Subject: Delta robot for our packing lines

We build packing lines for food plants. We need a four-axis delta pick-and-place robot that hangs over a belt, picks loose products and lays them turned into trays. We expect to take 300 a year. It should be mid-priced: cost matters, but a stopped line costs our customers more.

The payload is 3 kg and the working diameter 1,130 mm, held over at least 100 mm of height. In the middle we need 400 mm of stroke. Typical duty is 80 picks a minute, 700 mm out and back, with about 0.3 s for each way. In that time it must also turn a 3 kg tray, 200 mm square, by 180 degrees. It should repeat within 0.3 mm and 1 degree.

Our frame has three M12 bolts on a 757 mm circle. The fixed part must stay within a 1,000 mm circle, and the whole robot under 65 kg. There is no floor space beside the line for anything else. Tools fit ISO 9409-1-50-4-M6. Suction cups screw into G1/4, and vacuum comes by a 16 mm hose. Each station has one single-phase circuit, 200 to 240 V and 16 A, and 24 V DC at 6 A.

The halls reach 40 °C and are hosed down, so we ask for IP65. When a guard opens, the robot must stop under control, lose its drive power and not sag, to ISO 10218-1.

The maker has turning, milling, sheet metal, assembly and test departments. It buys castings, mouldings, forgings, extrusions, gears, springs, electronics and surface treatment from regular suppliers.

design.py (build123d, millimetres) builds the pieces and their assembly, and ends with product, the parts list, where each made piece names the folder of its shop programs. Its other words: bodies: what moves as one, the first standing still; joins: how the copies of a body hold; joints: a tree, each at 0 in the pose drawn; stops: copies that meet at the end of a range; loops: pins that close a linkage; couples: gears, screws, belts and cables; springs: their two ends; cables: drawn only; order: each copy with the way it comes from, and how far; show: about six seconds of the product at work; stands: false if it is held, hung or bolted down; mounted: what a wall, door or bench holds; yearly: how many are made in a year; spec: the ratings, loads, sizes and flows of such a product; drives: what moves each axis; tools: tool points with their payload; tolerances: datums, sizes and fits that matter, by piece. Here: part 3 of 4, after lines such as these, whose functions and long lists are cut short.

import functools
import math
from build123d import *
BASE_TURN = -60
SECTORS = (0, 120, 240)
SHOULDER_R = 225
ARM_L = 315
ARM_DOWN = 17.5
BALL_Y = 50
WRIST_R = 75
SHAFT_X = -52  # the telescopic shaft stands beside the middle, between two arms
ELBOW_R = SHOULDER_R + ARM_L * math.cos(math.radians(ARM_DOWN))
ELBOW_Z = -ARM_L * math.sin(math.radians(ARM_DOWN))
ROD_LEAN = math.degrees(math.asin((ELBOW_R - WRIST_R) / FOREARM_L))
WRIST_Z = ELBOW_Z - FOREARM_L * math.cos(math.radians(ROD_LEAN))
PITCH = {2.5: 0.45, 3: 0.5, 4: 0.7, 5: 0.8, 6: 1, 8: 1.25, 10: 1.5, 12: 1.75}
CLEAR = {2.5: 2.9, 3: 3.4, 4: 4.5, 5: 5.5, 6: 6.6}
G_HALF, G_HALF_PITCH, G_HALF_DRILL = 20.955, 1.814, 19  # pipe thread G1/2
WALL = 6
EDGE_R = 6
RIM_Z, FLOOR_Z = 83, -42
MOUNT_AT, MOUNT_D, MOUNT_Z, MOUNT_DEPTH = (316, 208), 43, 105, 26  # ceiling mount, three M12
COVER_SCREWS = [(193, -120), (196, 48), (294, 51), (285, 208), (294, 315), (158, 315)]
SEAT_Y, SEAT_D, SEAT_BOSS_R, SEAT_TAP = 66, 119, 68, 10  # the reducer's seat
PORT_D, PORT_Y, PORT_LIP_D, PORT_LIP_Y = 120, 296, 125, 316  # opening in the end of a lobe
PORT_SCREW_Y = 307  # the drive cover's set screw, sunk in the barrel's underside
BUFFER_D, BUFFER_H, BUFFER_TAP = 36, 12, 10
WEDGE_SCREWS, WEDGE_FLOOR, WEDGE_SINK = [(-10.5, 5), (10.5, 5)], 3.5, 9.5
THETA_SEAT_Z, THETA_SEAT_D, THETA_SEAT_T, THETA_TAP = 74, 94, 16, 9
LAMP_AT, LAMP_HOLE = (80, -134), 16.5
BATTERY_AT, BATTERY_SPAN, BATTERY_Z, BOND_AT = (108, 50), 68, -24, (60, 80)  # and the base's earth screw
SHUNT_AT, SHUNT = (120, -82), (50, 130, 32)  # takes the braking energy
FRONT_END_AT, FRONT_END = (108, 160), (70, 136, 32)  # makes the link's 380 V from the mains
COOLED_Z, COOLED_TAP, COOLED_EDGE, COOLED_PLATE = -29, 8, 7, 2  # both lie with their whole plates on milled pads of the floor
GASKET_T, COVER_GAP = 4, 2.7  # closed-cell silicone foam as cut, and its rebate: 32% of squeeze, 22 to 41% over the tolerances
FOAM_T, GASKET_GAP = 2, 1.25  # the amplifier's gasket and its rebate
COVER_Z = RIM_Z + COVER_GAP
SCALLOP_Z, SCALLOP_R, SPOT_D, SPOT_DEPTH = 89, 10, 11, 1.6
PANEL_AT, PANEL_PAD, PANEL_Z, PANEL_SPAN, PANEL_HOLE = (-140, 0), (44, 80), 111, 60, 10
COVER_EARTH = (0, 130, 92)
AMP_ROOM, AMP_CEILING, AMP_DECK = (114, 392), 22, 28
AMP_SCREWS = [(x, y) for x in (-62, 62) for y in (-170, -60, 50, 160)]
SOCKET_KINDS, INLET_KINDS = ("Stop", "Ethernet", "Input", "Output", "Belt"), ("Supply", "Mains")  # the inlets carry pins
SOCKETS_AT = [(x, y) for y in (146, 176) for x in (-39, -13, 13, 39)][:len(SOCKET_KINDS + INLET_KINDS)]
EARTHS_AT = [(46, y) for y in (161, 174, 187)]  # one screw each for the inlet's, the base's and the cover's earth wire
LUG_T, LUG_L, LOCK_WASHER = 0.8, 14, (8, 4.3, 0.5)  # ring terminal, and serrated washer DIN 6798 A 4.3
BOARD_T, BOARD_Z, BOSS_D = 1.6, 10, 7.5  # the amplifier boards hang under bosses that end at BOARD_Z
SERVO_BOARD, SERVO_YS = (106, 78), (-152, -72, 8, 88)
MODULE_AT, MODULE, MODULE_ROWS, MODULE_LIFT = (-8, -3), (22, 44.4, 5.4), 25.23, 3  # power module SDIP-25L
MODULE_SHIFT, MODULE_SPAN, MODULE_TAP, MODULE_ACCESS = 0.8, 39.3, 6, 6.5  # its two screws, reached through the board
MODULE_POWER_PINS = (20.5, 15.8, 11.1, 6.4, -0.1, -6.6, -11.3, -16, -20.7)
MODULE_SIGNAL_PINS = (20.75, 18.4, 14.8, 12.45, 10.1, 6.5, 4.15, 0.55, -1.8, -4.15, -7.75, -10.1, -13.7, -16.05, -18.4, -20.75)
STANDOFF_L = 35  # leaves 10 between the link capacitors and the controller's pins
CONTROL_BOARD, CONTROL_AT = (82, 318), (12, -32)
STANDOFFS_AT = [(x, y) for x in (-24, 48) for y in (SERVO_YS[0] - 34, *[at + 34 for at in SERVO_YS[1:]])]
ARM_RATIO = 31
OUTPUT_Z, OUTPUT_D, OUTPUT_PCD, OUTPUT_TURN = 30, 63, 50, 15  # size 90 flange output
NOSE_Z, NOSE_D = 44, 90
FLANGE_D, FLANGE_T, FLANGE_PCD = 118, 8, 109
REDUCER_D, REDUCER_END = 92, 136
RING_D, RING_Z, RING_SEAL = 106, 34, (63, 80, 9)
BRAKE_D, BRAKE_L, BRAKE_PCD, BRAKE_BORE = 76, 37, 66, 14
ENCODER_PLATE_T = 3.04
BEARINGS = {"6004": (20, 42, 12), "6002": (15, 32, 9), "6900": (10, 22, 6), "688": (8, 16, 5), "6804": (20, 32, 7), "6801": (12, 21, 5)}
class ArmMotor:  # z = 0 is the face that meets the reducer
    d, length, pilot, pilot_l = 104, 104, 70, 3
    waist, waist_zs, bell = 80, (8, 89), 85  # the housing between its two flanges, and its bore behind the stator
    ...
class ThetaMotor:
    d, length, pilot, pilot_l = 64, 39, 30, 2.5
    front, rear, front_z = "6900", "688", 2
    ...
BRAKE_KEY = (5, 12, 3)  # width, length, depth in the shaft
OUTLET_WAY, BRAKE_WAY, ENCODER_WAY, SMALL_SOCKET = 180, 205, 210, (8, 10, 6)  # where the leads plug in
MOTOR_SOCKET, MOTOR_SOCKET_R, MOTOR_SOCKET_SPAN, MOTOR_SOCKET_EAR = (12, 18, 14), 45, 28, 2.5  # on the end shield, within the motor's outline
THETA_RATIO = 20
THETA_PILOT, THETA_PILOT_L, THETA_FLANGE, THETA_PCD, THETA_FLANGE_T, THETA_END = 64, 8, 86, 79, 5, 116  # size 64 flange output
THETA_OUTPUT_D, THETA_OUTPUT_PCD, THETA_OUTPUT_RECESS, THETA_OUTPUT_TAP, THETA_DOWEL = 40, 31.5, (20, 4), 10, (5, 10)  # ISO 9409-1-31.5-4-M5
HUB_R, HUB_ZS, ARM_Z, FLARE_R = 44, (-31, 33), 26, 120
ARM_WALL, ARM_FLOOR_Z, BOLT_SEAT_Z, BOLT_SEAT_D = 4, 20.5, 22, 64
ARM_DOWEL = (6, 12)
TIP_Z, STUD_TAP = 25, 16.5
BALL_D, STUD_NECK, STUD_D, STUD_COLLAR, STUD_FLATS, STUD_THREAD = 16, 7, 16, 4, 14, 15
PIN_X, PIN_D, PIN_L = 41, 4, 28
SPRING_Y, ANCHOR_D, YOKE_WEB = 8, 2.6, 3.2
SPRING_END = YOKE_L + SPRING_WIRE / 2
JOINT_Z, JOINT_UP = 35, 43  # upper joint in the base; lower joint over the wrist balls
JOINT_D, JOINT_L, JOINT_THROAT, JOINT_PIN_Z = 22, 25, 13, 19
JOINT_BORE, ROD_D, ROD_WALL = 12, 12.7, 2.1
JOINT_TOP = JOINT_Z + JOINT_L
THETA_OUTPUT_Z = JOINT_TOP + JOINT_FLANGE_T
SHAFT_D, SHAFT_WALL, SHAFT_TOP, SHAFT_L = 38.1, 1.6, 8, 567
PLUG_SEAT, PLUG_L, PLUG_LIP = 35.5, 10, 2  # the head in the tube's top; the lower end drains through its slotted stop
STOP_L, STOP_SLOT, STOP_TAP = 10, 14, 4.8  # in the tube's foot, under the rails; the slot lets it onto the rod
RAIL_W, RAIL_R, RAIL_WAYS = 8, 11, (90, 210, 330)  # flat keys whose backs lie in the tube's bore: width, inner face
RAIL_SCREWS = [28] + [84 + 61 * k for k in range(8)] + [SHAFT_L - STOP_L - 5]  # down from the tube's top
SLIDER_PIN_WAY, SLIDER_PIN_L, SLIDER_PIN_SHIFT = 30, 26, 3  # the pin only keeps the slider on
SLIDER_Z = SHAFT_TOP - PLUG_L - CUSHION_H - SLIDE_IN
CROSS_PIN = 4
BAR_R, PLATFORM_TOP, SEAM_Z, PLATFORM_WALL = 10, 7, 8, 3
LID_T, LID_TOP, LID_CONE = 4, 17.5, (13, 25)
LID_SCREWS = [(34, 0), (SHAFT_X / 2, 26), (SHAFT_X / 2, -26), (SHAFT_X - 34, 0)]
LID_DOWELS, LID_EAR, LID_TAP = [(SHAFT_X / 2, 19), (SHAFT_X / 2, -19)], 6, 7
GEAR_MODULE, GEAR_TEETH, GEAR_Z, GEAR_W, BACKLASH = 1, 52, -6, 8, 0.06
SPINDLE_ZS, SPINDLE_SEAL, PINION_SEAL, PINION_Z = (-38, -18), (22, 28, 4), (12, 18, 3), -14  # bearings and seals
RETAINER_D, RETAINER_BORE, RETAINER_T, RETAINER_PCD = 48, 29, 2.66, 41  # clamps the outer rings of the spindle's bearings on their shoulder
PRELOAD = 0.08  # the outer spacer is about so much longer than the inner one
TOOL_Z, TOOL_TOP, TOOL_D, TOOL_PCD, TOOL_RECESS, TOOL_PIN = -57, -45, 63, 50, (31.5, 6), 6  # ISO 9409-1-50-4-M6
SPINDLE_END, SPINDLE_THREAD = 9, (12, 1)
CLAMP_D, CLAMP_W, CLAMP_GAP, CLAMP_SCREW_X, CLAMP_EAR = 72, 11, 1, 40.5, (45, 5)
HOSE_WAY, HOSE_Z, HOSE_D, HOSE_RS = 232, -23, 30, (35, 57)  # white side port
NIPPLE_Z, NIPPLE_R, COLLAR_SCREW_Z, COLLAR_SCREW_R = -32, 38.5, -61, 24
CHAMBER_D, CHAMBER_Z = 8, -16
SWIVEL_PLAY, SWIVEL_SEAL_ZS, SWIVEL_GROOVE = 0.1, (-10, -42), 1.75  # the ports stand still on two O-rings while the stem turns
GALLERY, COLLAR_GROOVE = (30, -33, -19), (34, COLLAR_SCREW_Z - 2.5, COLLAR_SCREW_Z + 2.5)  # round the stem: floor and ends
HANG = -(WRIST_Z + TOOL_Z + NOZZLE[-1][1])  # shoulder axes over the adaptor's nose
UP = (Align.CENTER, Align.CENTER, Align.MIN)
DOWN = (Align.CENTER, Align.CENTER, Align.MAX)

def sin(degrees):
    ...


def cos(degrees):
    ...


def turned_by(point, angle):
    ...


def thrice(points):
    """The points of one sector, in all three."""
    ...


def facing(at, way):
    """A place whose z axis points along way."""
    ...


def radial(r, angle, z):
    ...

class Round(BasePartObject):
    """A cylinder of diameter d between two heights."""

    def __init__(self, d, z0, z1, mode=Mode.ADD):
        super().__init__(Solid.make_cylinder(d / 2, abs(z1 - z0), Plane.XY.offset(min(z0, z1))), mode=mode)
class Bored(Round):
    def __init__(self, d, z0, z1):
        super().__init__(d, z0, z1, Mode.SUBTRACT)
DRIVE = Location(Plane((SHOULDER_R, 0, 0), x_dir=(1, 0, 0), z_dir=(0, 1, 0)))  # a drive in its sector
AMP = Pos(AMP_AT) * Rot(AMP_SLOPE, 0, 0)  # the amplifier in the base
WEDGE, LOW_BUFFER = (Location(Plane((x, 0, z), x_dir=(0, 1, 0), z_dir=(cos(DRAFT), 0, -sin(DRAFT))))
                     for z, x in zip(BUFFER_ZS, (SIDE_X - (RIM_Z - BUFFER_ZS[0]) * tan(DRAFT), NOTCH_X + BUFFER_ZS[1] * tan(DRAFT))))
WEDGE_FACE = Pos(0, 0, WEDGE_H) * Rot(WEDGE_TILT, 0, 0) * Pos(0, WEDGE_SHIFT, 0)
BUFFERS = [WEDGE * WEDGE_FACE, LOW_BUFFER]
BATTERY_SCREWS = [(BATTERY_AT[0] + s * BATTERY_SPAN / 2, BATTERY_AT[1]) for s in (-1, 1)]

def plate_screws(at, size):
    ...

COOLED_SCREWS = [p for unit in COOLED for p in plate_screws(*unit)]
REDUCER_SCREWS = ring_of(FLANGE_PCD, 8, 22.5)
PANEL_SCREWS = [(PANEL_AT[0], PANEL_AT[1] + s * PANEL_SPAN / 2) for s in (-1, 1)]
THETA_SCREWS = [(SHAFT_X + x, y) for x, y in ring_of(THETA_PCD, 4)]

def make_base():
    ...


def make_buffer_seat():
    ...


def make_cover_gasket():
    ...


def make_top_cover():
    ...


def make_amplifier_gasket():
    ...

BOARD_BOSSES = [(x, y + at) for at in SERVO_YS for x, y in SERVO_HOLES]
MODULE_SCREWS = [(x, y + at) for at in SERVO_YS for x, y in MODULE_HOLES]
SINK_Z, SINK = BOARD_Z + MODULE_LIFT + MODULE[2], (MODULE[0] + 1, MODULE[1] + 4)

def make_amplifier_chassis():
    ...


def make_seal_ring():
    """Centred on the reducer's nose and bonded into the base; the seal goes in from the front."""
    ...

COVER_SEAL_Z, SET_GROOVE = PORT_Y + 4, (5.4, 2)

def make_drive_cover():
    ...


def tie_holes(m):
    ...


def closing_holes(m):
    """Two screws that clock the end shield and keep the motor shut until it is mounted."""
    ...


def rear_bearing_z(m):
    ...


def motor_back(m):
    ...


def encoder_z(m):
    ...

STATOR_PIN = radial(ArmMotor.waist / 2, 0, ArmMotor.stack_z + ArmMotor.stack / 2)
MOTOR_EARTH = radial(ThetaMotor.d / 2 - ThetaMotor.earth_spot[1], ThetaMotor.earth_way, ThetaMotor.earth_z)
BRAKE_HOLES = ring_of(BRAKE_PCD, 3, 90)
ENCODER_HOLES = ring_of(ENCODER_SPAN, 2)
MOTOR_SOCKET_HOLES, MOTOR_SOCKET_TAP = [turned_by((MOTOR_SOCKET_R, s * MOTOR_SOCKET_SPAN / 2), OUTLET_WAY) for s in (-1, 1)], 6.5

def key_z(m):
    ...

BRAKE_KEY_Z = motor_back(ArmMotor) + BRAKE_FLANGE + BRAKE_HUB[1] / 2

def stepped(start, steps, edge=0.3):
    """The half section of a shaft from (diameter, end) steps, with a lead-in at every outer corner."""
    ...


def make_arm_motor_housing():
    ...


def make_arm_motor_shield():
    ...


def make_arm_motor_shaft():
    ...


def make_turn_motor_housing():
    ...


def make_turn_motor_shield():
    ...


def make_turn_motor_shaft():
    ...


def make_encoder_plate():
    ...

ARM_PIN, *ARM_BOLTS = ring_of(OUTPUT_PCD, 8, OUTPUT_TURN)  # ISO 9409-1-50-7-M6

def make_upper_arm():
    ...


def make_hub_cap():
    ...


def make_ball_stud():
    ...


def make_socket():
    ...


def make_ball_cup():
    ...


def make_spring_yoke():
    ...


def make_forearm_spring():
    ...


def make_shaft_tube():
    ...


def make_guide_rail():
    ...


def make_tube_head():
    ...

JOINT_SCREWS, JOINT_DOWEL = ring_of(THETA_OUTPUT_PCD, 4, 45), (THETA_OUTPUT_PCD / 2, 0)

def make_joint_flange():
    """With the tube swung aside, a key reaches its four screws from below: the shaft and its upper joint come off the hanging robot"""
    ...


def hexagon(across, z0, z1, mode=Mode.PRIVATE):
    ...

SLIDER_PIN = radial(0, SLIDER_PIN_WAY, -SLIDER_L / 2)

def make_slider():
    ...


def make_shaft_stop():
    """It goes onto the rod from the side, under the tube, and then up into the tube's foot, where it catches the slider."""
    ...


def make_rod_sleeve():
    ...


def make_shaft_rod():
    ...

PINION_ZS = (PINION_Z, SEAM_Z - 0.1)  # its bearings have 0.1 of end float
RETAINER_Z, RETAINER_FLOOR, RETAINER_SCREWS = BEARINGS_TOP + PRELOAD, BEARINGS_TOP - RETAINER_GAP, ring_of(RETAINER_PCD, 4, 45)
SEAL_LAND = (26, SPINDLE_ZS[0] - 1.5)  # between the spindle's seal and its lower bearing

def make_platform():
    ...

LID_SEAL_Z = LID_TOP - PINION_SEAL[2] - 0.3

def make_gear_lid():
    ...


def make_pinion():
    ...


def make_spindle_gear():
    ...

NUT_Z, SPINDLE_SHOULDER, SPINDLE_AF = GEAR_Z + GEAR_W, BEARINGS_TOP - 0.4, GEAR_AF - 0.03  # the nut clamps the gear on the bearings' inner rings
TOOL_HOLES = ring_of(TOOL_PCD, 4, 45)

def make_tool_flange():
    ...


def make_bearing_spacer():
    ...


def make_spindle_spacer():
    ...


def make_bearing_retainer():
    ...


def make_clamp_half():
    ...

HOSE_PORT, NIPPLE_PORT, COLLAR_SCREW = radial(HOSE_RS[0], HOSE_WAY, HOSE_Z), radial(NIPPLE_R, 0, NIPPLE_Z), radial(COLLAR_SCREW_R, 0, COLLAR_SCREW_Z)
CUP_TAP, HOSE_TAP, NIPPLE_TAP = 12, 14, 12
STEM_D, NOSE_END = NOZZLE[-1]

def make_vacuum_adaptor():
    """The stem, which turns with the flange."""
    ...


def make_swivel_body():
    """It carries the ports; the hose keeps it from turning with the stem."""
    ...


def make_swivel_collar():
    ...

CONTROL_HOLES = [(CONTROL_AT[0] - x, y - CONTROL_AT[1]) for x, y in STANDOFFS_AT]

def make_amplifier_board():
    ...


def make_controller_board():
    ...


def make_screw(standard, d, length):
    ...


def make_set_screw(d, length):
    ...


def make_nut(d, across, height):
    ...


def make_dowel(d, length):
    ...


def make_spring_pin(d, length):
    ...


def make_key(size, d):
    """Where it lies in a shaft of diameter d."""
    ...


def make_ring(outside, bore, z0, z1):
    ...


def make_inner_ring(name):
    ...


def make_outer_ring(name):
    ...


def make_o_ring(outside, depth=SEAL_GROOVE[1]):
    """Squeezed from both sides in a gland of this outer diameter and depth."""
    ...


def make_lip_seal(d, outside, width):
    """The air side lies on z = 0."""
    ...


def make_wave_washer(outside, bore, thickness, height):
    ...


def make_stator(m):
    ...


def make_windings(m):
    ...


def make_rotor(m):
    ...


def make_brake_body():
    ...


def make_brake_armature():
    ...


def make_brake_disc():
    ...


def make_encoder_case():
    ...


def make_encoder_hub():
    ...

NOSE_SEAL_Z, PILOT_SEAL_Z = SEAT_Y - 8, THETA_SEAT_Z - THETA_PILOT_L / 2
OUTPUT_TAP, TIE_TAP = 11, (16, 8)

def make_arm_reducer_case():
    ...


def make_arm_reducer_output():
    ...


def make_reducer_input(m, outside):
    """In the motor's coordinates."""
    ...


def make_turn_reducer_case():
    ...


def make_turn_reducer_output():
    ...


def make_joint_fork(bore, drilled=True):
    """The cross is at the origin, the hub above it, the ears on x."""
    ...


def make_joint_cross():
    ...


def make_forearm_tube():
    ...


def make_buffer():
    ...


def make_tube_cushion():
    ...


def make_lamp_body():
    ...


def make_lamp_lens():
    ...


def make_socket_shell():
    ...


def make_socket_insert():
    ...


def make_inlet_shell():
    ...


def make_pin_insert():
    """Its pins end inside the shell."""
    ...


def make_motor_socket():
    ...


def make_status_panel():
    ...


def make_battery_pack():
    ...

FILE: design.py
def make_cooled_unit(size):
    """A potted unit on its cooling plate."""
    with BuildPart() as unit:
        with BuildSketch():
            RectangleRounded(*size[:2], EDGE_R)
            with Locations(*plate_screws((0, 0), size)):
                Circle(CLEAR[4] / 2, mode=Mode.SUBTRACT)
        extrude(amount=COOLED_PLATE)
        Box(size[0], size[1] - 4 * COOLED_EDGE, size[2], align=UP)
    return unit.part


def make_sealing_washer():
    return make_ring(7, 4.1, 0, 1)


def make_lead_bush(m):
    """It sits on the motor's skin and reaches through its wall."""
    with BuildPart() as bush:
        Round(m.outlet + 0.3, (m.stator - m.d) / 2 + 1, 0)
        Round(m.outlet + 3, 0, 1.2)
        Bored(m.cable, -m.d, m.d)
    return bush.part


def make_earth_lug():
    with BuildPart() as lug:
        add(make_ring(8, 4.3, 0, LUG_T))
        with Locations((3, 0, 0)):
            Box(5, 4, LUG_T, align=(Align.MIN, Align.CENTER, Align.MIN))
        with Locations(facing((0, 0, 2), (1, 0, 0))):
            Round(4, LUG_L / 2, LUG_L)
    return lug.part


def make_lock_washer():
    """Pressed flat."""
    outside, bore, thickness = LOCK_WASHER
    with BuildPart() as washer:
        add(make_ring(outside, bore, 0, thickness))
        with PolarLocations(outside / 2, 11):
            Box(2, 0.3, thickness, align=UP, mode=Mode.SUBTRACT)
    return washer.part


def make_power_module():
    """It stands on the board's top."""
    with BuildPart() as module:
        with BuildSketch(Plane.XY.offset(MODULE_LIFT)):
            with Locations((MODULE_SHIFT, 0)):
                Rectangle(*MODULE[:2])
                with GridLocations(0, MODULE_SPAN + 4, 1, 2):
                    SlotCenterToCenter(4, CLEAR[3], rotation=90, mode=Mode.SUBTRACT)
        extrude(amount=MODULE[2])
        for side, ys, width, tail in ((1, MODULE_SIGNAL_PINS, 1.4, 0.7), (-1, MODULE_POWER_PINS, 2.6, 1.2)):
            with Locations(*[(0, y) for y in ys]):
                with Locations((side * MODULE_ROWS / 2, 0, 0)):
                    Box(0.5, width, MODULE_LIFT + 2, align=UP)
                    Box(0.5, tail, BOARD_T + 1.5, align=DOWN)
                with Locations((side * (MODULE_ROWS / 2 - 1.5), 0, MODULE_LIFT + 1.5)):
                    Box(3, width, 0.5, align=UP)
    return module.part


def make_standoff():
    with BuildPart() as standoff:
        add(hexagon(5.5, 0, STANDOFF_L))
        Bored(3, STANDOFF_L - 6, STANDOFF_L)
        Round(3, -6, 0)
    return standoff.part


def make_hose_port():
    length = HOSE_RS[1] - HOSE_RS[0]
    with BuildPart() as port:
        revolve(stepped(1.5 - HOSE_TAP, [(G_HALF, 0), (HOSE_D, length - 4), (HOSE_D - 8, length)], 1), Axis.Z)
        Bored(CHAMBER_D, -HOSE_TAP, length)
        Bored(16, 4, length)
    return port.part


NIPPLE_THREAD = 10


def make_air_nipple():
    with BuildPart() as nipple:
        Round(5, -NIPPLE_THREAD, 0)
        add(hexagon(8, 0, 3))
        revolve(stepped(3, [(5, 7), (8, 10)]), Axis.Z)
        Bored(2.5, -NIPPLE_THREAD, 10)
    return nipple.part


# ---- Places

ROBOT = Pos(0, 0, HANG) * Rot(0, 0, BASE_TURN)
FLIP = Rot(180, 0, 0)
ALONG_X = Rot(0, 90, 0)
LOBES = [ROBOT * Rot(0, 0, a) for a in SECTORS]
DRIVES = [lobe * DRIVE for lobe in LOBES]
ARMS = [drive * Rot(0, 0, ARM_DOWN) for drive in DRIVES]
MOTORS = [drive * Pos(0, 0, REDUCER_END) for drive in DRIVES]
BRAKES = [motor * Pos(0, 0, motor_back(ArmMotor)) for motor in MOTORS]
THETA = ROBOT * Pos(SHAFT_X, 0, 0)
THETA_MOTOR = THETA * Pos(0, 0, THETA_END) * Rot(0, 0, 180)
ENCODERS = [motor * Pos(0, 0, encoder_z(ArmMotor)) for motor in MOTORS] + [THETA_MOTOR * Pos(0, 0, encoder_z(ThetaMotor))]
AMPLIFIER = ROBOT * AMP
SERVOS = [AMPLIFIER * Pos(0, y, BOARD_Z - BOARD_T) for y in SERVO_YS]
CONTROLLER = AMPLIFIER * Pos(*CONTROL_AT, BOARD_Z - BOARD_T - STANDOFF_L) * Rot(0, 180, 0)
SOCKETS = [AMPLIFIER * Pos(x, y, AMP_DECK - 0.5) for x, y in SOCKETS_AT]
LAMP = ROBOT * Pos(*LAMP_AT, FLOOR_Z) * FLIP
CHASSIS_LUGS = [AMPLIFIER * Pos(x, y, BOARD_Z) * Rot(0, 180, 0) for x, y in EARTHS_AT]
BASE_LUG, COVER_LUG = ROBOT * Pos(*BOND_AT, BATTERY_Z) * Rot(0, 0, 90), ROBOT * Pos(COVER_EARTH) * FLIP
MOTOR_LUG = THETA_MOTOR * Location(Plane(MOTOR_EARTH.position, x_dir=turned_by((0, 1, 0), ThetaMotor.earth_way), z_dir=turned_by((1, 0, 0), ThetaMotor.earth_way)))
LUGS = [*CHASSIS_LUGS, BASE_LUG, COVER_LUG, MOTOR_LUG]
LEAD_BUSH = THETA_MOTOR * radial(ThetaMotor.d / 2, OUTLET_WAY, ThetaMotor.outlet_z)
MOTOR_SOCKETS = [motor * Rot(0, 0, OUTLET_WAY) * Pos(MOTOR_SOCKET_R, 0, motor_back(ArmMotor)) for motor in MOTORS]
WEDGES = [lobe * WEDGE for lobe in LOBES]

ROD_WAY = Vector(-sin(ROD_LEAN), 0, -cos(ROD_LEAN))

BALLS = [  # rod by rod, the elbow's ball and then the wrist's
    lobe * Location(Plane((r, side * BALL_Y, z), x_dir=ROD_WAY * way, z_dir=(0, side, 0)))
    for lobe in LOBES for side in (1, -1) for r, z, way in ((ELBOW_R, ELBOW_Z, 1), (WRIST_R, WRIST_Z, -1))
]
YOKES = [ball * Pos(PIN_X, 0, 0) for ball in BALLS]
PAIRS = [(4 * arm + end, 4 * arm + end + 2) for arm in range(3) for end in range(2)]  # the balls that a set of springs draws together
SPRINGS = [YOKES[first] * Pos(0, y, -SPRING_END) * FLIP for first, _ in PAIRS for y in (-SPRING_Y, SPRING_Y)]

SHAFT = THETA * Rot(0, 0, -BASE_TURN)
THETA_OUTPUT = SHAFT * Rot(0, 0, 90)
TUBE = SHAFT * Pos(0, 0, SHAFT_TOP)
SLIDER = SHAFT * Pos(0, 0, SLIDER_Z)
CROSSES = [SHAFT * Pos(0, 0, JOINT_Z), SHAFT * Pos(0, 0, WRIST_Z + JOINT_UP)]
FORKS = [CROSSES[0] * Rot(0, 0, 90), CROSSES[0] * FLIP, CROSSES[1] * Rot(0, 0, 90) * FLIP, CROSSES[1]]  # the shaft's own two forks are in phase
RAIL_HEADS = [TUBE * radial(SHAFT_D / 2, way, -z) for way in RAIL_WAYS for z in RAIL_SCREWS]
PLUG_HEADS = [TUBE * radial(SHAFT_D / 2, way, -PLUG_L / 2) for way in RAIL_WAYS]
STOP_HEADS = [TUBE * radial(SHAFT_D / 2, way, STOP_L / 2 - SHAFT_L) for way in RAIL_WAYS]

PLATFORM = ROBOT * Pos(0, 0, WRIST_Z)
PINION_TURN, TOOTH = 90 - BASE_TURN, 360 / GEAR_TEETH
PINION = PLATFORM * Pos(SHAFT_X, 0, 0) * Rot(0, 0, PINION_TURN)
SPINDLE = PLATFORM * Rot(0, 0, TOOTH / 2 - PINION_TURN + TOOTH * round((PINION_TURN - BASE_TURN) / TOOTH - 0.5))  # a gap meets a tooth
TOOL = SPINDLE * Pos(0, 0, TOOL_Z)
CLAMPS = [TOOL, TOOL * Rot(0, 0, 180)]
CLAMP_HEADS = [clamp * facing((CLAMP_SCREW_X, CLAMP_GAP / 2 + CLAMP_EAR[1], 0), (0, 1, 0)) for clamp in CLAMPS]


def spots(places, points, z):
    """The same points at height z, in each of the places."""
    return [place * Pos(x, y, z) for place in places for x, y in points]


def lifted(places, z):
    return spots(places, [(0, 0)], z)


def copies(piece, places):
    return [place * piece for place in places]


if __name__ == "__main__":
    assembly = Compound(children=[
        ROBOT * make_base(),  # Base-1
        ROBOT * Pos(0, 0, COVER_Z - GASKET_T) * make_cover_gasket(),  # Cover gasket-1
        ROBOT * make_top_cover(),  # Top cover-1
        *copies(make_screw("ISO7380", 5, 16), spots(LOBES, COVER_SCREWS, SCALLOP_Z)),  # Cover screw
        *copies(make_buffer_seat(), WEDGES),  # Buffer seat
        *copies(make_screw("ISO4762", 5, 12), spots(WEDGES, WEDGE_SCREWS, WEDGE_FLOOR)),  # Buffer seat screw
        *copies(make_buffer(), [lobe * at for lobe in LOBES for at in BUFFERS]),  # Buffer
        LAMP * make_lamp_body(),  # Lamp body-1
        LAMP * make_lamp_lens(),  # Lamp lens-1
        LAMP * Pos(0, 0, -WALL - 4) * make_nut(16, 19, 4),  # Lamp nut-1
        ROBOT * Pos(*BATTERY_AT, BATTERY_Z) * make_battery_pack(),  # Battery pack-1
        ROBOT * Pos(*PANEL_AT, PANEL_Z) * make_status_panel(),  # Status panel-1
        *copies(make_screw("ISO4762", 4, 10), spots([ROBOT], PANEL_SCREWS, PANEL_Z + 4)),  # Panel screw
        *copies(make_earth_lug(), LUGS),  # Earth lug
        *copies(make_lock_washer(), lifted(LUGS, LUG_T)),  # Earth washer
        *copies(make_screw("ISO4762", 4, 8), lifted(LUGS, LUG_T + LOCK_WASHER[2])),  # Earth screw
        *copies(make_screw("ISO4762", 4, 8), spots([ROBOT], BATTERY_SCREWS, BATTERY_Z + 2)),  # Battery screw
        ROBOT * Pos(*SHUNT_AT, COOLED_Z) * make_cooled_unit(SHUNT),  # Shunt regulator-1
        ROBOT * Pos(*FRONT_END_AT, COOLED_Z) * make_cooled_unit(FRONT_END),  # Mains front end-1
        *copies(make_screw("ISO4762", 4, 8), spots([ROBOT], COOLED_SCREWS, COOLED_Z + COOLED_PLATE)),  # Floor unit screw

        AMPLIFIER * Pos(0, 0, -(GASKET_GAP + FOAM_T) / 2) * make_amplifier_gasket(),  # Amplifier gasket-1
        AMPLIFIER * make_amplifier_chassis(),  # Amplifier chassis-1
        *copies(make_sealing_washer(), spots([AMPLIFIER], AMP_SCREWS, AMP_DECK - 4)),  # Sealing washer
        *copies(make_screw("ISO4762", 4, 35), spots([AMPLIFIER], AMP_SCREWS, AMP_DECK - 3)),  # Amplifier screw
        *copies(make_amplifier_board(), SERVOS),  # Amplifier board
        *copies(make_power_module(), spots(SERVOS, [MODULE_AT], BOARD_T)),  # Power module
        *copies(make_screw("ISO7380", 3, 10), [at * FLIP for at in spots([AMPLIFIER], MODULE_SCREWS, SINK_Z - MODULE[2])]),  # Module screw
        *copies(make_standoff(), [at * FLIP for at in spots([AMPLIFIER], STANDOFFS_AT, BOARD_Z - BOARD_T)]),  # Standoff
        *copies(make_screw("ISO4762", 3, 8), [at * FLIP for at in spots([AMPLIFIER], [p for p in BOARD_BOSSES if p not in STANDOFFS_AT], BOARD_Z - BOARD_T)]),  # Board screw
        CONTROLLER * make_controller_board(),  # Controller board-1
        *copies(make_screw("ISO4762", 3, 6), spots([CONTROLLER], CONTROL_HOLES, BOARD_T)),  # Controller screw
        SOCKETS[0] * make_socket_shell(),  # Stop socket-1
        SOCKETS[1] * make_socket_shell(),  # Ethernet socket-1
        SOCKETS[2] * make_socket_shell(),  # Input socket-1
        SOCKETS[3] * make_socket_shell(),  # Output socket-1
        SOCKETS[4] * make_socket_shell(),  # Belt socket-1
        SOCKETS[5] * make_inlet_shell(),  # Supply socket-1
        SOCKETS[6] * make_inlet_shell(),  # Mains socket-1
        *copies(make_socket_insert(), SOCKETS[:5]),  # Contact insert
        *copies(make_pin_insert(), SOCKETS[5:]),  # Pin insert

        *copies(make_arm_reducer_case(), DRIVES),  # Arm reducer case
        *copies(make_arm_reducer_output(), ARMS),  # Arm reducer output
        *copies(make_reducer_input(ArmMotor, 32), MOTORS),  # Arm reducer input
        *copies(make_o_ring(NOSE_D), lifted(DRIVES, NOSE_SEAL_Z)),  # Arm reducer O-ring
        *copies(make_screw("ISO4762", 5, 16), spots(DRIVES, REDUCER_SCREWS, SEAT_Y + FLANGE_T)),  # Arm reducer screw
        *copies(make_seal_ring(), DRIVES),  # Seal ring
        *copies(make_lip_seal(*RING_SEAL), lifted(DRIVES, RING_Z)),  # Shoulder seal
        *copies(make_drive_cover(), DRIVES),  # Drive cover
        *copies(make_o_ring(PORT_D), lifted(DRIVES, COVER_SEAL_Z)),  # Cover O-ring
        *copies(make_set_screw(5, 12), [at * FLIP for at in spots(LOBES, [(SHOULDER_R, PORT_SCREW_Y)], SET_GROOVE[1] - PORT_D / 2 - 12)]),  # Cover set screw
        *copies(make_arm_motor_housing(), MOTORS),  # Arm motor housing
        *copies(make_arm_motor_shield(), MOTORS),  # Arm motor shield
        *copies(make_arm_motor_shaft(), MOTORS),  # Arm motor shaft
        *copies(make_screw("ISO4762", ArmMotor.closing, ArmMotor.closing_l), spots(MOTORS, closing_holes(ArmMotor), motor_back(ArmMotor))),  # Arm shield screw
        *copies(make_motor_socket(), MOTOR_SOCKETS),  # Motor socket
        *copies(make_screw("ISO4762", 3, 8), spots(MOTORS, MOTOR_SOCKET_HOLES, motor_back(ArmMotor) + MOTOR_SOCKET_EAR)),  # Motor socket screw
        *copies(make_stator(ArmMotor), lifted(MOTORS, ArmMotor.stack_z)),  # Arm stator
        *copies(make_spring_pin(*ArmMotor.pin[:2]), lifted([motor * STATOR_PIN for motor in MOTORS], -ArmMotor.pin[1] / 2)),  # Stator pin
        *copies(make_windings(ArmMotor), lifted(MOTORS, ArmMotor.stack_z)),  # Arm windings
        *copies(make_rotor(ArmMotor), lifted(MOTORS, ArmMotor.stack_z)),  # Arm rotor
        *copies(make_inner_ring(ArmMotor.front), lifted(MOTORS, ArmMotor.front_z)),  # Arm front bearing inner
        *copies(make_outer_ring(ArmMotor.front), lifted(MOTORS, ArmMotor.front_z)),  # Arm front bearing outer
        *copies(make_inner_ring(ArmMotor.rear), lifted(MOTORS, rear_bearing_z(ArmMotor))),  # Arm rear bearing inner
        *copies(make_outer_ring(ArmMotor.rear), lifted(MOTORS, rear_bearing_z(ArmMotor))),  # Arm rear bearing outer
        *copies(make_wave_washer(*ArmMotor.wave), lifted(MOTORS, rear_bearing_z(ArmMotor) + BEARINGS[ArmMotor.rear][2])),  # Arm wave washer
        *copies(make_key(ArmMotor.key, ArmMotor.stub), lifted(MOTORS, key_z(ArmMotor))),  # Arm motor key
        *copies(make_screw("ISO4762", ArmMotor.screw, ArmMotor.screw_l), spots(MOTORS, tie_holes(ArmMotor), motor_back(ArmMotor))),  # Arm motor screw
        *copies(make_key(BRAKE_KEY, BRAKE_BORE), lifted(MOTORS, BRAKE_KEY_Z)),  # Brake key
        *copies(make_brake_body(), BRAKES),  # Brake body
        *copies(make_brake_armature(), BRAKES),  # Brake armature
        *copies(make_brake_disc(), BRAKES),  # Brake disc
        *copies(make_encoder_plate(), lifted(BRAKES, BRAKE_L)),  # Encoder plate
        *copies(make_screw("ISO4762", 4, 50), spots(BRAKES, BRAKE_HOLES, BRAKE_L + ENCODER_PLATE_T)),  # Brake screw
        *copies(make_encoder_case(), ENCODERS),  # Encoder case
        *copies(make_encoder_hub(), ENCODERS),  # Encoder hub
        *copies(make_screw("ISO4762", 3, 4), spots(ENCODERS[:3], ENCODER_HOLES, 1)),  # Arm encoder screw

        THETA * make_turn_reducer_case(),  # Turn reducer case-1
        THETA_OUTPUT * make_turn_reducer_output(),  # Turn reducer output-1
        THETA_MOTOR * make_reducer_input(ThetaMotor, 16),  # Turn reducer input-1
        THETA * Pos(0, 0, PILOT_SEAL_Z) * make_o_ring(THETA_PILOT),  # Turn reducer O-ring-1
        *copies(make_screw("ISO4762", 4, 12), spots([ROBOT], THETA_SCREWS, THETA_SEAT_Z + THETA_FLANGE_T)),  # Turn reducer screw
        THETA_MOTOR * make_turn_motor_housing(),  # Turn motor housing-1
        THETA_MOTOR * make_turn_motor_shield(),  # Turn motor shield-1
        THETA_MOTOR * make_turn_motor_shaft(),  # Turn motor shaft-1
        LEAD_BUSH * make_lead_bush(ThetaMotor),  # Turn lead bush-1
        *copies(make_screw("ISO4762", ThetaMotor.closing, ThetaMotor.closing_l), spots([THETA_MOTOR], closing_holes(ThetaMotor), motor_back(ThetaMotor))),  # Turn shield screw
        *copies(make_stator(ThetaMotor), lifted([THETA_MOTOR], ThetaMotor.stack_z)),  # Turn stator
        *copies(make_windings(ThetaMotor), lifted([THETA_MOTOR], ThetaMotor.stack_z)),  # Turn windings
        *copies(make_rotor(ThetaMotor), lifted([THETA_MOTOR], ThetaMotor.stack_z)),  # Turn rotor
        *copies(make_inner_ring(ThetaMotor.front), lifted([THETA_MOTOR], ThetaMotor.front_z)),  # Turn front bearing inner
        *copies(make_outer_ring(ThetaMotor.front), lifted([THETA_MOTOR], ThetaMotor.front_z)),  # Turn front bearing outer
        *copies(make_inner_ring(ThetaMotor.rear), lifted([THETA_MOTOR], rear_bearing_z(ThetaMotor))),  # Turn rear bearing inner
        *copies(make_outer_ring(ThetaMotor.rear), lifted([THETA_MOTOR], rear_bearing_z(ThetaMotor))),  # Turn rear bearing outer
        *copies(make_wave_washer(*ThetaMotor.wave), lifted([THETA_MOTOR], rear_bearing_z(ThetaMotor) + BEARINGS[ThetaMotor.rear][2])),  # Turn wave washer
        *copies(make_key(ThetaMotor.key, ThetaMotor.stub), lifted([THETA_MOTOR], key_z(ThetaMotor))),  # Turn motor key
        *copies(make_screw("ISO4762", ThetaMotor.screw, ThetaMotor.screw_l), spots([THETA_MOTOR], tie_holes(ThetaMotor), motor_back(ThetaMotor))),  # Turn motor screw
        *copies(make_screw("ISO4762", 3, 6), spots(ENCODERS[3:], ENCODER_HOLES, 1)),  # Turn encoder screw

        *copies(make_upper_arm(), ARMS),  # Upper arm
        *copies(make_dowel(*ARM_DOWEL), spots(ARMS, [ARM_PIN], OUTPUT_Z - 5)),  # Arm dowel
        *copies(make_screw("ISO4762", 6, 16), [at * FLIP for at in spots(ARMS, ARM_BOLTS, BOLT_SEAT_Z)]),  # Arm screw
        *copies(make_hub_cap(), lifted(ARMS, HUB_ZS[0])),  # Hub cap
        *copies(make_ball_stud(), BALLS),  # Ball stud
        *copies(make_socket(), BALLS),  # Socket
        *copies(make_ball_cup(), BALLS),  # Ball cup
        *copies(make_forearm_tube(), [ball * ALONG_X for ball in BALLS[::2]]),  # Forearm tube
        *copies(make_dowel(PIN_D, PIN_L), [yoke * facing((0, -PIN_L / 2, 0), (0, 1, 0)) for yoke in YOKES]),  # Yoke pin
        *copies(make_spring_yoke(), YOKES),  # Spring yoke
        *copies(make_forearm_spring(), SPRINGS),  # Forearm spring

        THETA_OUTPUT * make_joint_flange(),  # Joint flange-1
        THETA_OUTPUT * Pos(*JOINT_DOWEL, JOINT_TOP) * make_dowel(*THETA_DOWEL),  # Joint dowel-1
        *copies(make_screw("ISO4762", 5, 12), [at * FLIP for at in spots([THETA_OUTPUT], JOINT_SCREWS, JOINT_TOP)]),  # Joint screw
        *copies(make_joint_fork(JOINT_BORE), FORKS[:3]),  # Joint fork
        FORKS[3] * make_joint_fork(ROD_D + 0.05, drilled=False),  # Rod fork-1
        *copies(make_joint_cross(), CROSSES),  # Joint cross
        *copies(make_spring_pin(CROSS_PIN, JOINT_D), [at * ALONG_X for at in lifted(FORKS[:3], JOINT_PIN_Z)]),  # Fork pin
        TUBE * make_shaft_tube(),  # Shaft tube-1
        *copies(make_guide_rail(), [TUBE * Rot(0, 0, way) for way in RAIL_WAYS]),  # Guide rail
        *copies(make_screw("ISO7380", 2.5, 6), RAIL_HEADS),  # Tube screw
        *copies(make_screw("ISO7380", 2.5, 8), PLUG_HEADS),  # Plug screw
        TUBE * make_tube_head(),  # Tube head-1
        TUBE * Pos(0, 0, -PLUG_L) * make_tube_cushion(),  # Tube cushion-1
        TUBE * Pos(0, 0, STOP_L - SHAFT_L) * make_shaft_stop(),  # Shaft stop-1
        *copies(make_screw("ISO7380", 2.5, 6), STOP_HEADS),  # Shaft stop screw
        SLIDER * make_slider(),  # Slider-1
        SLIDER * make_shaft_rod(),  # Shaft rod-1
        SLIDER * make_rod_sleeve(),  # Rod sleeve-1
        SLIDER * SLIDER_PIN * Pos(0, 0, SLIDER_PIN_SHIFT) * make_spring_pin(CROSS_PIN, SLIDER_PIN_L),  # Slider pin-1

        PLATFORM * make_platform(),  # Platform-1
        PLATFORM * make_gear_lid(),  # Gear lid-1
        *copies(make_screw("ISO7380", 3, 10), spots([PLATFORM], LID_SCREWS, SEAM_Z + LID_T)),  # Lid screw
        *copies(make_dowel(3, 10), spots([PLATFORM], LID_DOWELS, SEAM_Z + LID_T - 10.5)),  # Lid dowel
        PINION * make_pinion(),  # Pinion-1
        *copies(make_inner_ring("6801"), [PINION * Pos(0, 0, z) for z in PINION_ZS]),  # Pinion bearing inner
        *copies(make_outer_ring("6801"), [PINION * Pos(0, 0, z) for z in PINION_ZS]),  # Pinion bearing outer
        PINION * Pos(0, 0, LID_SEAL_Z + PINION_SEAL[2]) * FLIP * make_lip_seal(*PINION_SEAL),  # Pinion seal-1
        SPINDLE * make_tool_flange(),  # Tool flange-1
        SPINDLE * make_spindle_gear(),  # Spindle gear-1
        SPINDLE * Pos(0, 0, NUT_Z) * make_nut(SPINDLE_THREAD[0], 18, 6),  # Spindle nut-1
        *copies(make_inner_ring("6804"), [SPINDLE * Pos(0, 0, z) for z in SPINDLE_ZS]),  # Spindle bearing inner
        *copies(make_outer_ring("6804"), [SPINDLE * Pos(0, 0, z) for z in (SPINDLE_ZS[0], SPINDLE_ZS[1] + PRELOAD)]),  # Spindle bearing outer
        PLATFORM * make_bearing_spacer(),  # Bearing spacer-1
        SPINDLE * make_spindle_spacer(),  # Spindle spacer-1
        PLATFORM * Pos(0, 0, RETAINER_Z) * make_bearing_retainer(),  # Bearing retainer-1
        *copies(make_screw("ISO7380", 3, 10), spots([PLATFORM], RETAINER_SCREWS, RETAINER_Z + RETAINER_T)),  # Retainer screw
        PLATFORM * Pos(0, 0, SEAL_LAND[1] - SPINDLE_SEAL[2]) * make_lip_seal(*SPINDLE_SEAL),  # Spindle seal-1

        TOOL * make_vacuum_adaptor(),  # Vacuum adaptor-1
        TOOL * Pos(TOOL_PCD / 2, 0, -6) * make_dowel(TOOL_PIN, 12),  # Tool dowel-1
        *copies(make_clamp_half(), CLAMPS),  # Clamp half
        *copies(make_screw("ISO4762", 4, 12), CLAMP_HEADS),  # Clamp screw
        TOOL * HOSE_PORT * make_hose_port(),  # Hose port-1
        TOOL * NIPPLE_PORT * make_air_nipple(),  # Air nipple-1
        TOOL * make_swivel_body(),  # Swivel body-1
        *copies(make_o_ring(STEM_D + 2 * SWIVEL_GROOVE, SWIVEL_GROOVE), [TOOL * Pos(0, 0, z) for z in SWIVEL_SEAL_ZS]),  # Swivel O-ring
        TOOL * make_swivel_collar(),  # Swivel collar-1
        TOOL * radial(COLLAR_GROOVE[0] / 2 + 8, 0, COLLAR_SCREW_Z) * make_screw("ISO4762", 4, 8),  # Collar screw-1
    ])


# ---- The product

def point(place, x=0, y=0, z=0):
    return [round(v, 4) for v in (place * Pos(x, y, z)).position]


def way(place, x=0, y=0, z=1):
    return [round(v, 6) for v in ((place * Pos(x, y, z)).position - place.position).normalized()]


def names(name, first, last=None):
    return [f"{name}-{n}" for n in range(first, (last or first) + 1)]


def some(name, k, each):
    """The k-th set of that many copies."""
    return names(name, each * (k - 1) + 1, each * k)


def own(k, *kinds):
    return [f"{kind}-{k}" for kind in kinds]


def made(material, finish, **more):
    return {"material": material, "finish": finish, **more}


def bought(name, material, finish, grams, **more):
    return {"bought": name, "material": material, "finish": finish, "grams": grams, **more}


def standard(name):
    return {"bought": name}


def thread(d, start, end, male=False, pitch=None):
    return {"male": male, "d": d, "pitch": pitch or PITCH[d], "from": list(start), "to": list(end)}


def threads(d, points, z0, z1):
    return [thread(d, (x, y, z0), (x, y, z1)) for x, y in points]


CAST, BAR, ACETAL, SHAFT_STEEL, STAINLESS = "aluminium A356", "aluminium 6061-T6", "acetal (POM)", "alloy steel 42CrMo4", "stainless steel 303"
WHITE, BRONZE_GREY = "#f4f4f2 paint", "#8d7f6c metal"
ARM_REDUCER = f"planetary reducer size 90, flange output, {ARM_RATIO}:1, 140 N m rated, 250 N m peak, 1 arcmin"
TURN_REDUCER = f"planetary reducer size 64, sealed flange output, {THETA_RATIO}:1, 22 N m"
ARM_MOTOR = "frameless servo motor 72 x 70, for a 380 V link, 1250 W, 4 N m at 4.4 A, peak 10 N m at 11 A, 4000 rpm at most, with a PT1000 in its winding"
TURN_MOTOR = "frameless servo motor 50 x 14, for a 380 V link, 130 W, 0.42 N m, peak 1.2 N m, with a PT1000 in its winding"
BRAKE = "spring-applied brake 3.2 N m, 24 V 15 W, bore 14, 76 x 37, flange, with keyed socket"
ENCODER = "absolute multi-turn encoder 38 x 18, hollow shaft 8 with clamp, 20 bit, RS-485, 5 V, with keyed socket"
CARDAN = "universal joint 22 x 50, stainless, 45 degrees, 35 N m, finish-bored"
SIGNAL_LAMP = "signal lamp 16 mm, LED, 24 V, amber, IP65"
SOCKET_THREAD = [thread(16, (0, 0, -15), (0, 0, 0), True, 1.5)]
PANEL_SOCKET = "circular connector M12, panel, front mount, IP67"

MADE = {
    "Base": made(CAST, WHITE, threads=threads(12, thrice([MOUNT_AT]), MOUNT_Z, MOUNT_Z - MOUNT_DEPTH)),
    "Buffer seat": made(BAR, "#141416 metal", threads=[thread(8, WEDGE_FACE.position, (WEDGE_FACE * Pos(0, 0, -BUFFER_TAP)).position)]),
    "Cover gasket": made("foam", "grey rubber"),
    "Top cover": made(CAST, WHITE),
    "Amplifier gasket": made("foam", "black rubber"),
    "Amplifier chassis": made(CAST, "#141416 paint"),
    "Amplifier board": made("FR4", "green"),
    "Controller board": made("FR4", "green"),
    "Seal ring": made(BAR, "#141416 metal"),
    "Drive cover": made(BAR, "#4a423e metal"),
    "Arm motor housing": made(BAR, "aluminium"),
    "Arm motor shield": made(BAR, "aluminium"),
    "Arm motor shaft": made(SHAFT_STEEL, "steel"),
    "Turn motor housing": made(BAR, "aluminium"),
    "Turn motor shield": made(BAR, "aluminium"),
    "Turn motor shaft": made(SHAFT_STEEL, "steel"),
    "Encoder plate": made("aluminium 5052-H32", "aluminium"),
    "Upper arm": made(CAST, WHITE, threads=[thread(8, (ARM_L, 0, s * TIP_Z), (ARM_L, 0, s * (TIP_Z - STUD_TAP))) for s in (-1, 1)]),
    "Hub cap": made(ACETAL, "#1c1c1e plastic"),
    "Ball stud": made("stainless steel 420", "stainless steel", threads=[thread(8, (0, 0, TIP_Z - BALL_Y - 2.5), (0, 0, TIP_Z - BALL_Y - STUD_THREAD), True)]),
    "Socket": made("aluminium A380", "#111113 paint"),
    "Ball cup": made(ACETAL, "#2a2a2c plastic"),
    "Spring yoke": made(ACETAL, "white plastic"),
    "Forearm spring": made("stainless steel 304", "stainless steel"),
    "Shaft tube": made(BAR, "polished aluminium"),
    "Guide rail": made("aluminium 6063-T6", "#55534f metal"),
    "Tube head": made("stainless steel 420", "stainless steel"),
    "Shaft stop": made(BAR, "#141416 metal"),
    "Slider": made(ACETAL, "white plastic"),
    "Shaft rod": made("stainless steel 304", "stainless steel"),
    "Rod sleeve": made("stainless steel 304", "stainless steel"),
    "Platform": made(CAST, BRONZE_GREY, threads=[thread(8, turned_by((WRIST_R, s * TIP_Z, 0), a), turned_by((WRIST_R, s * (TIP_Z - STUD_TAP), 0), a)) for a in SECTORS for s in (-1, 1)]),
    "Gear lid": made(CAST, "nickel"),
    "Pinion": made("stainless steel 420", "stainless steel"),
    "Spindle gear": made(SHAFT_STEEL, "steel"),
    "Tool flange": made(STAINLESS, "stainless steel", threads=threads(6, TOOL_HOLES, TOOL_Z, TOOL_TOP)),
    "Bearing spacer": made(BAR, "aluminium"),
    "Spindle spacer": made(BAR, "aluminium"),
    "Clamp half": made("stainless steel 316", "stainless steel"),
    "Vacuum adaptor": made(BAR, "#2b2b30 metal"),
    "Swivel body": made(ACETAL, "#2b2b30 plastic"),
    "Swivel collar": made(BAR, "#2b2b30 metal"),
    "Joint flange": made("stainless steel 420", "stainless steel"),
    "Bearing retainer": made("stainless steel 304", "stainless steel"),
}
BOUGHT = {
    "Cover screw": standard("ISO7380 M5x16"),
    "Buffer": bought("rubber stop buffer 36 x 12, 70 Shore A, M8 stud", "rubber", "black rubber", 32, threads=[thread(8, (0, 0, 0), (0, 0, 1.5 - BUFFER_TAP), True)]),
    "Buffer seat screw": {"bought": "ISO4762 M5x12", "finish": "stainless steel"},
    "Lamp body": bought(SIGNAL_LAMP, "PA6", "black plastic", 6, threads=[thread(16, (0, 0, 0), (0, 0, -30), True, 1)]),
    "Lamp lens": bought(SIGNAL_LAMP, "PC", "#e0a010 plastic", 3),
    "Lamp nut": bought("lock nut M16 x 1, polyamide", "PA6", "black plastic", 1, threads=[thread(16, (0, 0, 0), (0, 0, 4), pitch=1)]),
    "Battery pack": bought("encoder battery pack, lithium primary, 3.6 V 5 Ah, with diode, fuse and plug", "ABS", "blue plastic", 55),
    "Status panel": bought("status panel, two-character display and brake release button, 24 V 1 W, IP65", "PC", "dark grey plastic", 40),
    "Panel screw": standard("ISO4762 M4x10"),
    "Earth lug": bought("ring terminal M4, 2.5 mm2, bare", "copper", "tin", 1),
    "Earth washer": bought("serrated lock washer DIN 6798 A 4.3", "spring steel", "zinc steel", 0.13),
    "Earth screw": standard("ISO4762 M4x8"),
    "Battery screw": standard("ISO4762 M4x8"),
    "Shunt regulator": bought("shunt regulator with braking resistor of 14 ohm, switches in at 410 V, 300 W on a cooling plate, 12 kW peak, with thermal cut-out and warning contact", "aluminium", "aluminium", 440),
    "Mains front end": bought("power factor corrected front end, plate cooled, 200 to 240 V in, 380 V 2 kW out, with mains filter, surge and inrush limiter, 1000 uF and link terminals for 600 V 40 A", "aluminium", "aluminium", 750),
    "Floor unit screw": standard("ISO4762 M4x8"),
    "Sealing washer": bought("bonded seal M4, 4.1 x 7 x 1, stainless and FKM", "stainless steel", "stainless steel", 0.2),
    "Amplifier screw": standard("ISO4762 M4x35"),
    "Power module": bought("IGBT power module STGIPS20K60, three-phase, 600 V 18 A, 40 A peak, with overcurrent shutdown, SDIP-25L", "epoxy and copper", "black plastic", 13),
    "Module screw": standard("ISO7380 M3x10"),
    "Standoff": bought("board standoff M3 x 35, male and female, brass", "brass", "brass", 7.7,
                       threads=[thread(3, (0, 0, 0), (0, 0, -6), True), thread(3, (0, 0, STANDOFF_L), (0, 0, STANDOFF_L - 6))]),
    "Board screw": standard("ISO4762 M3x8"),
    "Controller screw": standard("ISO4762 M3x6"),
    "Stop socket": bought(PANEL_SOCKET + ", A code, 60 V 4 A", "brass", "nickel", 18, threads=SOCKET_THREAD),
    "Ethernet socket": bought(PANEL_SOCKET + ", D code, 100 Mbit/s", "brass", "nickel", 18, threads=SOCKET_THREAD),
    "Input socket": bought(PANEL_SOCKET + ", A code, 17 poles, 30 V", "brass", "nickel", 18, threads=SOCKET_THREAD),
    "Output socket": bought(PANEL_SOCKET + ", A code, 12 poles, 30 V 1.5 A", "brass", "nickel", 18, threads=SOCKET_THREAD),
    "Belt socket": bought(PANEL_SOCKET + ", A code, 8 poles, 30 V, shielded", "brass", "nickel", 18, threads=SOCKET_THREAD),
    "Supply socket": bought(PANEL_SOCKET + ", male, T code, inlet for 24 V DC, 12 A", "brass", "nickel", 21, threads=SOCKET_THREAD),

    "Mains socket": bought(PANEL_SOCKET + ", male, S code with earth, mains inlet for 230 V, 16 A", "brass", "nickel", 21, threads=SOCKET_THREAD),
    "Contact insert": bought("contact insert of an M12 circular connector, female", "PA66", "black plastic", 3),
    "Pin insert": bought("contact insert of an M12 circular connector, male", "PA66", "black plastic", 3),
    "Arm reducer case": bought(ARM_REDUCER, "alloy steel", "blackened steel", 2300, threads=threads(ArmMotor.screw, tie_holes(ArmMotor), REDUCER_END, REDUCER_END - TIE_TAP[0])),
    "Arm reducer output": bought(ARM_REDUCER, "alloy steel", "steel", 1450, threads=threads(6, ARM_BOLTS, OUTPUT_Z, OUTPUT_Z + OUTPUT_TAP)),
    "Arm reducer input": bought(ARM_REDUCER, "alloy steel", "steel", 120),
    "Arm reducer O-ring": standard("ORING 86x2"),
    "Arm reducer screw": standard("ISO4762 M5x16"),
    "Shoulder seal": bought("rotary shaft seal 63 x 80 x 9, type A, FKM", "rubber", "black rubber", 26),
    "Cover O-ring": standard("ORING 116x2"),
    "Cover set screw": standard("ISO4026 M5x12"),
    "Arm stator": bought(ARM_MOTOR, "laminated silicon steel", "steel", 1090),
    "Stator pin": bought("slotted spring pin ISO 8752 3 x 6, heavy duty", "spring steel", "blackened spring steel", 0.2),
    "Arm windings": bought(ARM_MOTOR, "copper, potted", "copper", 185),
    "Arm rotor": bought(ARM_MOTOR, "steel ring with neodymium magnets", "nickel", 460),
    "Arm front bearing inner": standard("BEARING 6004"),
    "Arm front bearing outer": standard("BEARING 6004"),
    "Arm rear bearing inner": standard("BEARING 6002"),
    "Arm rear bearing outer": standard("BEARING 6002"),
    "Arm wave washer": bought("wave spring washer for a 32 mm bearing, 31.6 x 26.4 x 0.4, 50 N", "spring steel", "bright steel", 0.7, flexible=True),
    "Arm motor key": bought("shaft key 6 x 6 x 20, round ends, DIN 6885", "steel C45", "steel", 5),
    "Arm shield screw": standard("ISO4762 M4x16"),
    "Motor socket": bought("motor connector, flange socket, keyed and latching, 3 poles, 2 signal contacts, earth and shield on its metal shell, 600 V 16 A", "zinc", "nickel", 12),
    "Motor socket screw": standard("ISO4762 M3x8"),
    "Arm motor screw": standard("ISO4762 M5x120"),
    "Brake key": bought("shaft key 5 x 5 x 12, round ends, DIN 6885", "steel C45", "steel", 2),
    "Brake body": bought(BRAKE, "mild steel S235", "zinc steel", 640),
    "Brake armature": bought(BRAKE, "mild steel S235", "steel", 120),
    "Brake disc": bought(BRAKE, "steel hub, aluminium disc with linings", "black plastic", 55),
    "Brake screw": standard("ISO4762 M4x50"),
    "Encoder case": bought(ENCODER, "aluminium", "black plastic", 45),
    "Encoder hub": bought(ENCODER, "stainless steel", "steel", 12),
    "Arm encoder screw": standard("ISO4762 M3x4"),
    "Turn reducer case": bought(TURN_REDUCER, "alloy steel", "blackened steel", 750, threads=threads(ThetaMotor.screw, tie_holes(ThetaMotor), THETA_END, THETA_END - TIE_TAP[1])),
    "Turn reducer output": bought(TURN_REDUCER, "alloy steel", "steel", 265, threads=threads(5, JOINT_SCREWS, THETA_OUTPUT_Z, THETA_OUTPUT_Z + THETA_OUTPUT_TAP)),
    "Turn reducer input": bought(TURN_REDUCER, "alloy steel", "steel", 18),
    "Turn reducer O-ring": standard("ORING 60x2"),
    "Turn reducer screw": standard("ISO4762 M4x12"),
    "Turn stator": bought(TURN_MOTOR, "laminated silicon steel", "steel", 70),
    "Turn windings": bought(TURN_MOTOR, "copper, potted", "copper", 40),
    "Turn rotor": bought(TURN_MOTOR, "steel ring with neodymium magnets", "nickel", 85),
    "Turn front bearing inner": standard("BEARING 6900"),
    "Turn front bearing outer": standard("BEARING 6900"),
    "Turn rear bearing inner": standard("BEARING 688"),
    "Turn rear bearing outer": standard("BEARING 688"),
    "Turn wave washer": bought("wave spring washer for a 16 mm bearing, 15.6 x 12.8 x 0.2, 15 N", "spring steel", "bright steel", 0.1, flexible=True),
    "Turn shield screw": standard("ISO4762 M3x12"),
    "Turn motor key": bought("shaft key 3 x 3 x 10, round ends, DIN 6885", "steel C45", "steel", 0.7),
    "Turn lead bush": bought("cable bush for a 6 mm hole and a 4 mm cable", "silicone", "black rubber", 0.2),
    "Turn motor screw": standard("ISO4762 M3x50"),
    "Turn encoder screw": standard("ISO4762 M3x6"),
    "Arm dowel": standard("ISO2338 6x12"),
    "Arm screw": standard("ISO4762 M6x16"),
    "Forearm tube": bought("carbon fibre tube 16 x 13, roll wrapped, cut to 702", "carbon fibre", "#1b1b1e plastic", 75),
    "Yoke pin": {"bought": "ISO2338 4x28", "finish": "stainless steel"},
    "Joint dowel": {"bought": "ISO2338 5x10", "finish": "stainless steel"},
    "Joint screw": {"bought": "ISO4762 M5x12", "finish": "stainless steel"},
    "Joint fork": bought(CARDAN, "stainless steel 304", "stainless steel", 32),
    "Rod fork": bought(CARDAN, "stainless steel 304", "stainless steel", 32),
    "Joint cross": bought(CARDAN, "stainless steel", "stainless steel", 12),
    "Fork pin": bought("slotted spring pin ISO 8752 4 x 22, heavy duty, stainless", "stainless spring steel 301", "stainless steel", 1.3),
    "Tube screw": {"bought": "ISO7380 M2.5x6", "finish": "stainless steel"},
    "Plug screw": {"bought": "ISO7380 M2.5x8", "finish": "stainless steel"},
    "Shaft stop screw": {"bought": "ISO7380 M2.5x6", "finish": "stainless steel"},
    "Slider pin": bought("slotted spring pin ISO 8752 4 x 26, heavy duty, stainless", "stainless spring steel 301", "stainless steel", 1.6),
    "Tube cushion": bought("rubber bumper disc 20 x 5, self-adhesive, 70 Shore A", "rubber", "black rubber", 2),
    "Lid screw": {"bought": "ISO7380 M3x10", "finish": "stainless steel"},
    "Lid dowel": standard("ISO2338 3x10"),
    "Pinion bearing inner": standard("BEARING 6801"),
    "Pinion bearing outer": standard("BEARING 6801"),
    "Pinion seal": bought("rotary shaft seal 12 x 18 x 3, FKM", "rubber", "black rubber", 1),
    "Spindle nut": standard("ISO4035 M12x1"),
    "Spindle bearing inner": standard("BEARING 6804"),
    "Spindle bearing outer": standard("BEARING 6804"),
    "Retainer screw": standard("ISO7380 M3x10"),
    "Spindle seal": bought("rotary shaft seal 22 x 28 x 4, FKM", "rubber", "black rubber", 2),
    "Tool dowel": bought("grooved pin ISO 8741 6 x 12, grooved over half its length, stainless", "stainless steel 303", "stainless steel", 2.6),
    "Clamp screw": {"bought": "ISO4762 M4x12", "finish": "stainless steel"},
    "Hose port": bought("push-in vacuum fitting G1/2 with face seal, 16 mm tube, acetal", "acetal", "white plastic", 21, threads=[thread(G_HALF, (0, 0, 0), (0, 0, 1.5 - HOSE_TAP), True, G_HALF_PITCH)]),
    "Air nipple": bought("hose nipple M5 x 10, hose 6 mm, stainless", "stainless steel", "stainless steel", 3, threads=[thread(5, (0, 0, 0), (0, 0, -NIPPLE_THREAD), True)]),
    "Swivel O-ring": standard("ORING 36x2"),
    "Collar screw": {"bought": "ISO4762 M4x8", "finish": "blackened steel"},
}

THREE, SIX = (1, 2, 3), range(1, 7)
BODIES = {"base": ["Base-1"]}
for k in THREE:
    BODIES[f"arm {k}"] = own(k, "Upper arm", "Arm reducer output", "Arm dowel", "Hub cap") + some("Arm screw", k, 7) + names("Ball stud", 4 * k - 3) + names("Ball stud", 4 * k - 1)
    BODIES[f"rotor {k}"] = own(k, "Arm motor shaft", "Arm rotor", "Arm front bearing inner", "Arm rear bearing inner", "Arm motor key", "Arm reducer input", "Brake key", "Brake disc", "Encoder hub")
for k, pair in zip(SIX, PAIRS):
    BODIES[f"rod {k}"] = own(k, "Forearm tube") + some("Socket", k, 2) + some("Ball cup", k, 2) + some("Yoke pin", k, 2)
    BODIES[f"springs {k}"] = [f"Spring yoke-{ball + 1}" for ball in pair] + some("Forearm spring", k, 2)  # two yokes, each on its own pin, kept in line by the springs' pull
BODIES |= {
    "platform": own(1, "Platform", "Gear lid", "Pinion seal", "Spindle seal", "Bearing spacer", "Bearing retainer") + names("Retainer screw", 1, 4) + names("Lid screw", 1, 4) + names("Lid dowel", 1, 2)
    + names("Pinion bearing outer", 1, 2) + names("Spindle bearing outer", 1, 2) + [f"Ball stud-{2 * k}" for k in SIX],
    "rotor 4": own(1, "Turn motor shaft", "Turn rotor", "Turn front bearing inner", "Turn rear bearing inner", "Turn motor key", "Turn reducer input") + ["Encoder hub-4"],
    "drive fork": own(1, "Turn reducer output", "Joint flange", "Joint dowel", "Joint fork", "Fork pin") + names("Joint screw", 1, 4),
    "upper cross": ["Joint cross-1"],
    "tube": own(1, "Shaft tube", "Tube head", "Tube cushion", "Shaft stop") + names("Shaft stop screw", 1, 3) + own(2, "Joint fork", "Fork pin") + names("Guide rail", 1, 3) + names("Tube screw", 1, len(RAIL_HEADS)) + names("Plug screw", 1, 3),
    "slide": own(1, "Shaft rod", "Rod sleeve", "Slider", "Slider pin", "Rod fork"),
    "lower cross": ["Joint cross-2"],
    "pinion": ["Pinion-1"] + own(3, "Joint fork", "Fork pin") + names("Pinion bearing inner", 1, 2),
    "tool": own(1, "Tool flange", "Spindle gear", "Spindle nut", "Spindle spacer", "Vacuum adaptor", "Tool dowel", "Swivel collar", "Collar screw")
    + names("Spindle bearing inner", 1, 2) + names("Clamp half", 1, 2) + names("Clamp screw", 1, 2),
    "swivel": own(1, "Swivel body", "Hose port", "Air nipple") + names("Swivel O-ring", 1, 2),
}


def joined(how, first, second, copies_=(1,)):
    return [[f"{first}-{k}", f"{second}-{k}", how] for k in copies_]


def motor_joins(kind, copies_):
    return [join for how, first, second in (
        ("press", "stator", "motor housing"), ("glue", "rotor", "motor shaft"), ("press", "front bearing inner", "motor shaft"),
        ("press", "rear bearing inner", "motor shaft"),
    ) for join in joined(how, f"{kind} {first}", f"{kind} {second}", copies_)]


# Thread lock goes on the ball studs, the spindle nut, the set screws, the standoffs, and the screws of arms, reducers, motors, brakes, boards, shaft, retainer, lid and collar;
# flange sealant goes on the gear lid's seam, and the gears run in food grade grease; none of these is listed as a join
# Sockets, lamp and panel come with their own seals, which aren't drawn, and each socket with its contact insert in it
# Both gaskets are self-adhesive; the power modules, the shunt regulator and the front end lie on heat sink paste, and the swivel's O-rings are greased.
# The rails are bonded on a ground mandrel, which keeps them straight and evenly spaced; the rod's sleeve and fork are TIG welded.
JOINS = [
    *motor_joins("Arm", THREE), *motor_joins("Turn", (1,)), *joined("press", "Stator pin", "Arm motor housing", THREE), *joined("press", "Joint dowel", "Turn reducer output"),
    *joined("clamp", "Encoder hub", "Arm motor shaft", THREE), ["Encoder hub-4", "Turn motor shaft-1", "clamp"],
    *[[f"Seal ring-{k}", "Base-1", "glue"] for k in THREE], *joined("press", "Shoulder seal", "Seal ring", THREE),
    *joined("press", "Arm dowel", "Arm reducer output", THREE), *joined("snap", "Hub cap", "Upper arm", THREE),
    *joined("solder", "Power module", "Amplifier board", range(1, 5)), *joined("press", "Turn lead bush", "Turn motor housing"),
    *[[f"{insert}-{k}", f"{kind} socket-1", "press"] for insert, kinds in (("Contact insert", SOCKET_KINDS), ("Pin insert", INLET_KINDS)) for k, kind in enumerate(kinds, 1)],
    *joined("glue", "Cover gasket", "Top cover"), *joined("glue", "Amplifier gasket", "Amplifier chassis"),
    *joined("glue", "Tube head", "Shaft tube"), *joined("glue", "Tube cushion", "Tube head"), *[[f"Guide rail-{k}", "Shaft tube-1", "glue"] for k in THREE],
    *joined("press", "Ball cup", "Socket", range(1, 13)), *joined("press", "Yoke pin", "Socket", range(1, 13)),
    *[[socket, f"Forearm tube-{k}", "glue"] for k in SIX for socket in some("Socket", k, 2)],
    *joined("press", "Fork pin", "Joint fork", THREE), *joined("weld", "Rod sleeve", "Shaft rod"), *joined("weld", "Rod fork", "Shaft rod"),
    *joined("press", "Slider", "Rod sleeve"), *joined("press", "Slider pin", "Rod sleeve"),
    *[[f"{piece}-{k}", f"{seat}-1", "press"] for k in (1, 2) for piece, seat in (("Pinion bearing inner", "Pinion"), ("Spindle bearing inner", "Tool flange"), ("Lid dowel", "Platform"))],
    ["Pinion seal-1", "Gear lid-1", "press"], ["Spindle seal-1", "Platform-1", "press"], ["Tool dowel-1", "Vacuum adaptor-1", "press"],
    *[[half_, piece, "clamp"] for half_ in names("Clamp half", 1, 2) for piece in ("Tool flange-1", "Vacuum adaptor-1")],
]

SWING = 48
TILT = 44


def joint(name, kind, on, moves, place, axis=(0, 0, 1), limits=None):
    return {"name": name, "type": kind, "on": on, "moves": moves, "at": point(place), "axis": way(place, *axis), **({"range": limits} if limits else {})}


BALL_RANGE = {"tilt": [-SWING, SWING], "lean": [-SWING, SWING], "turn": [-90, 90]}
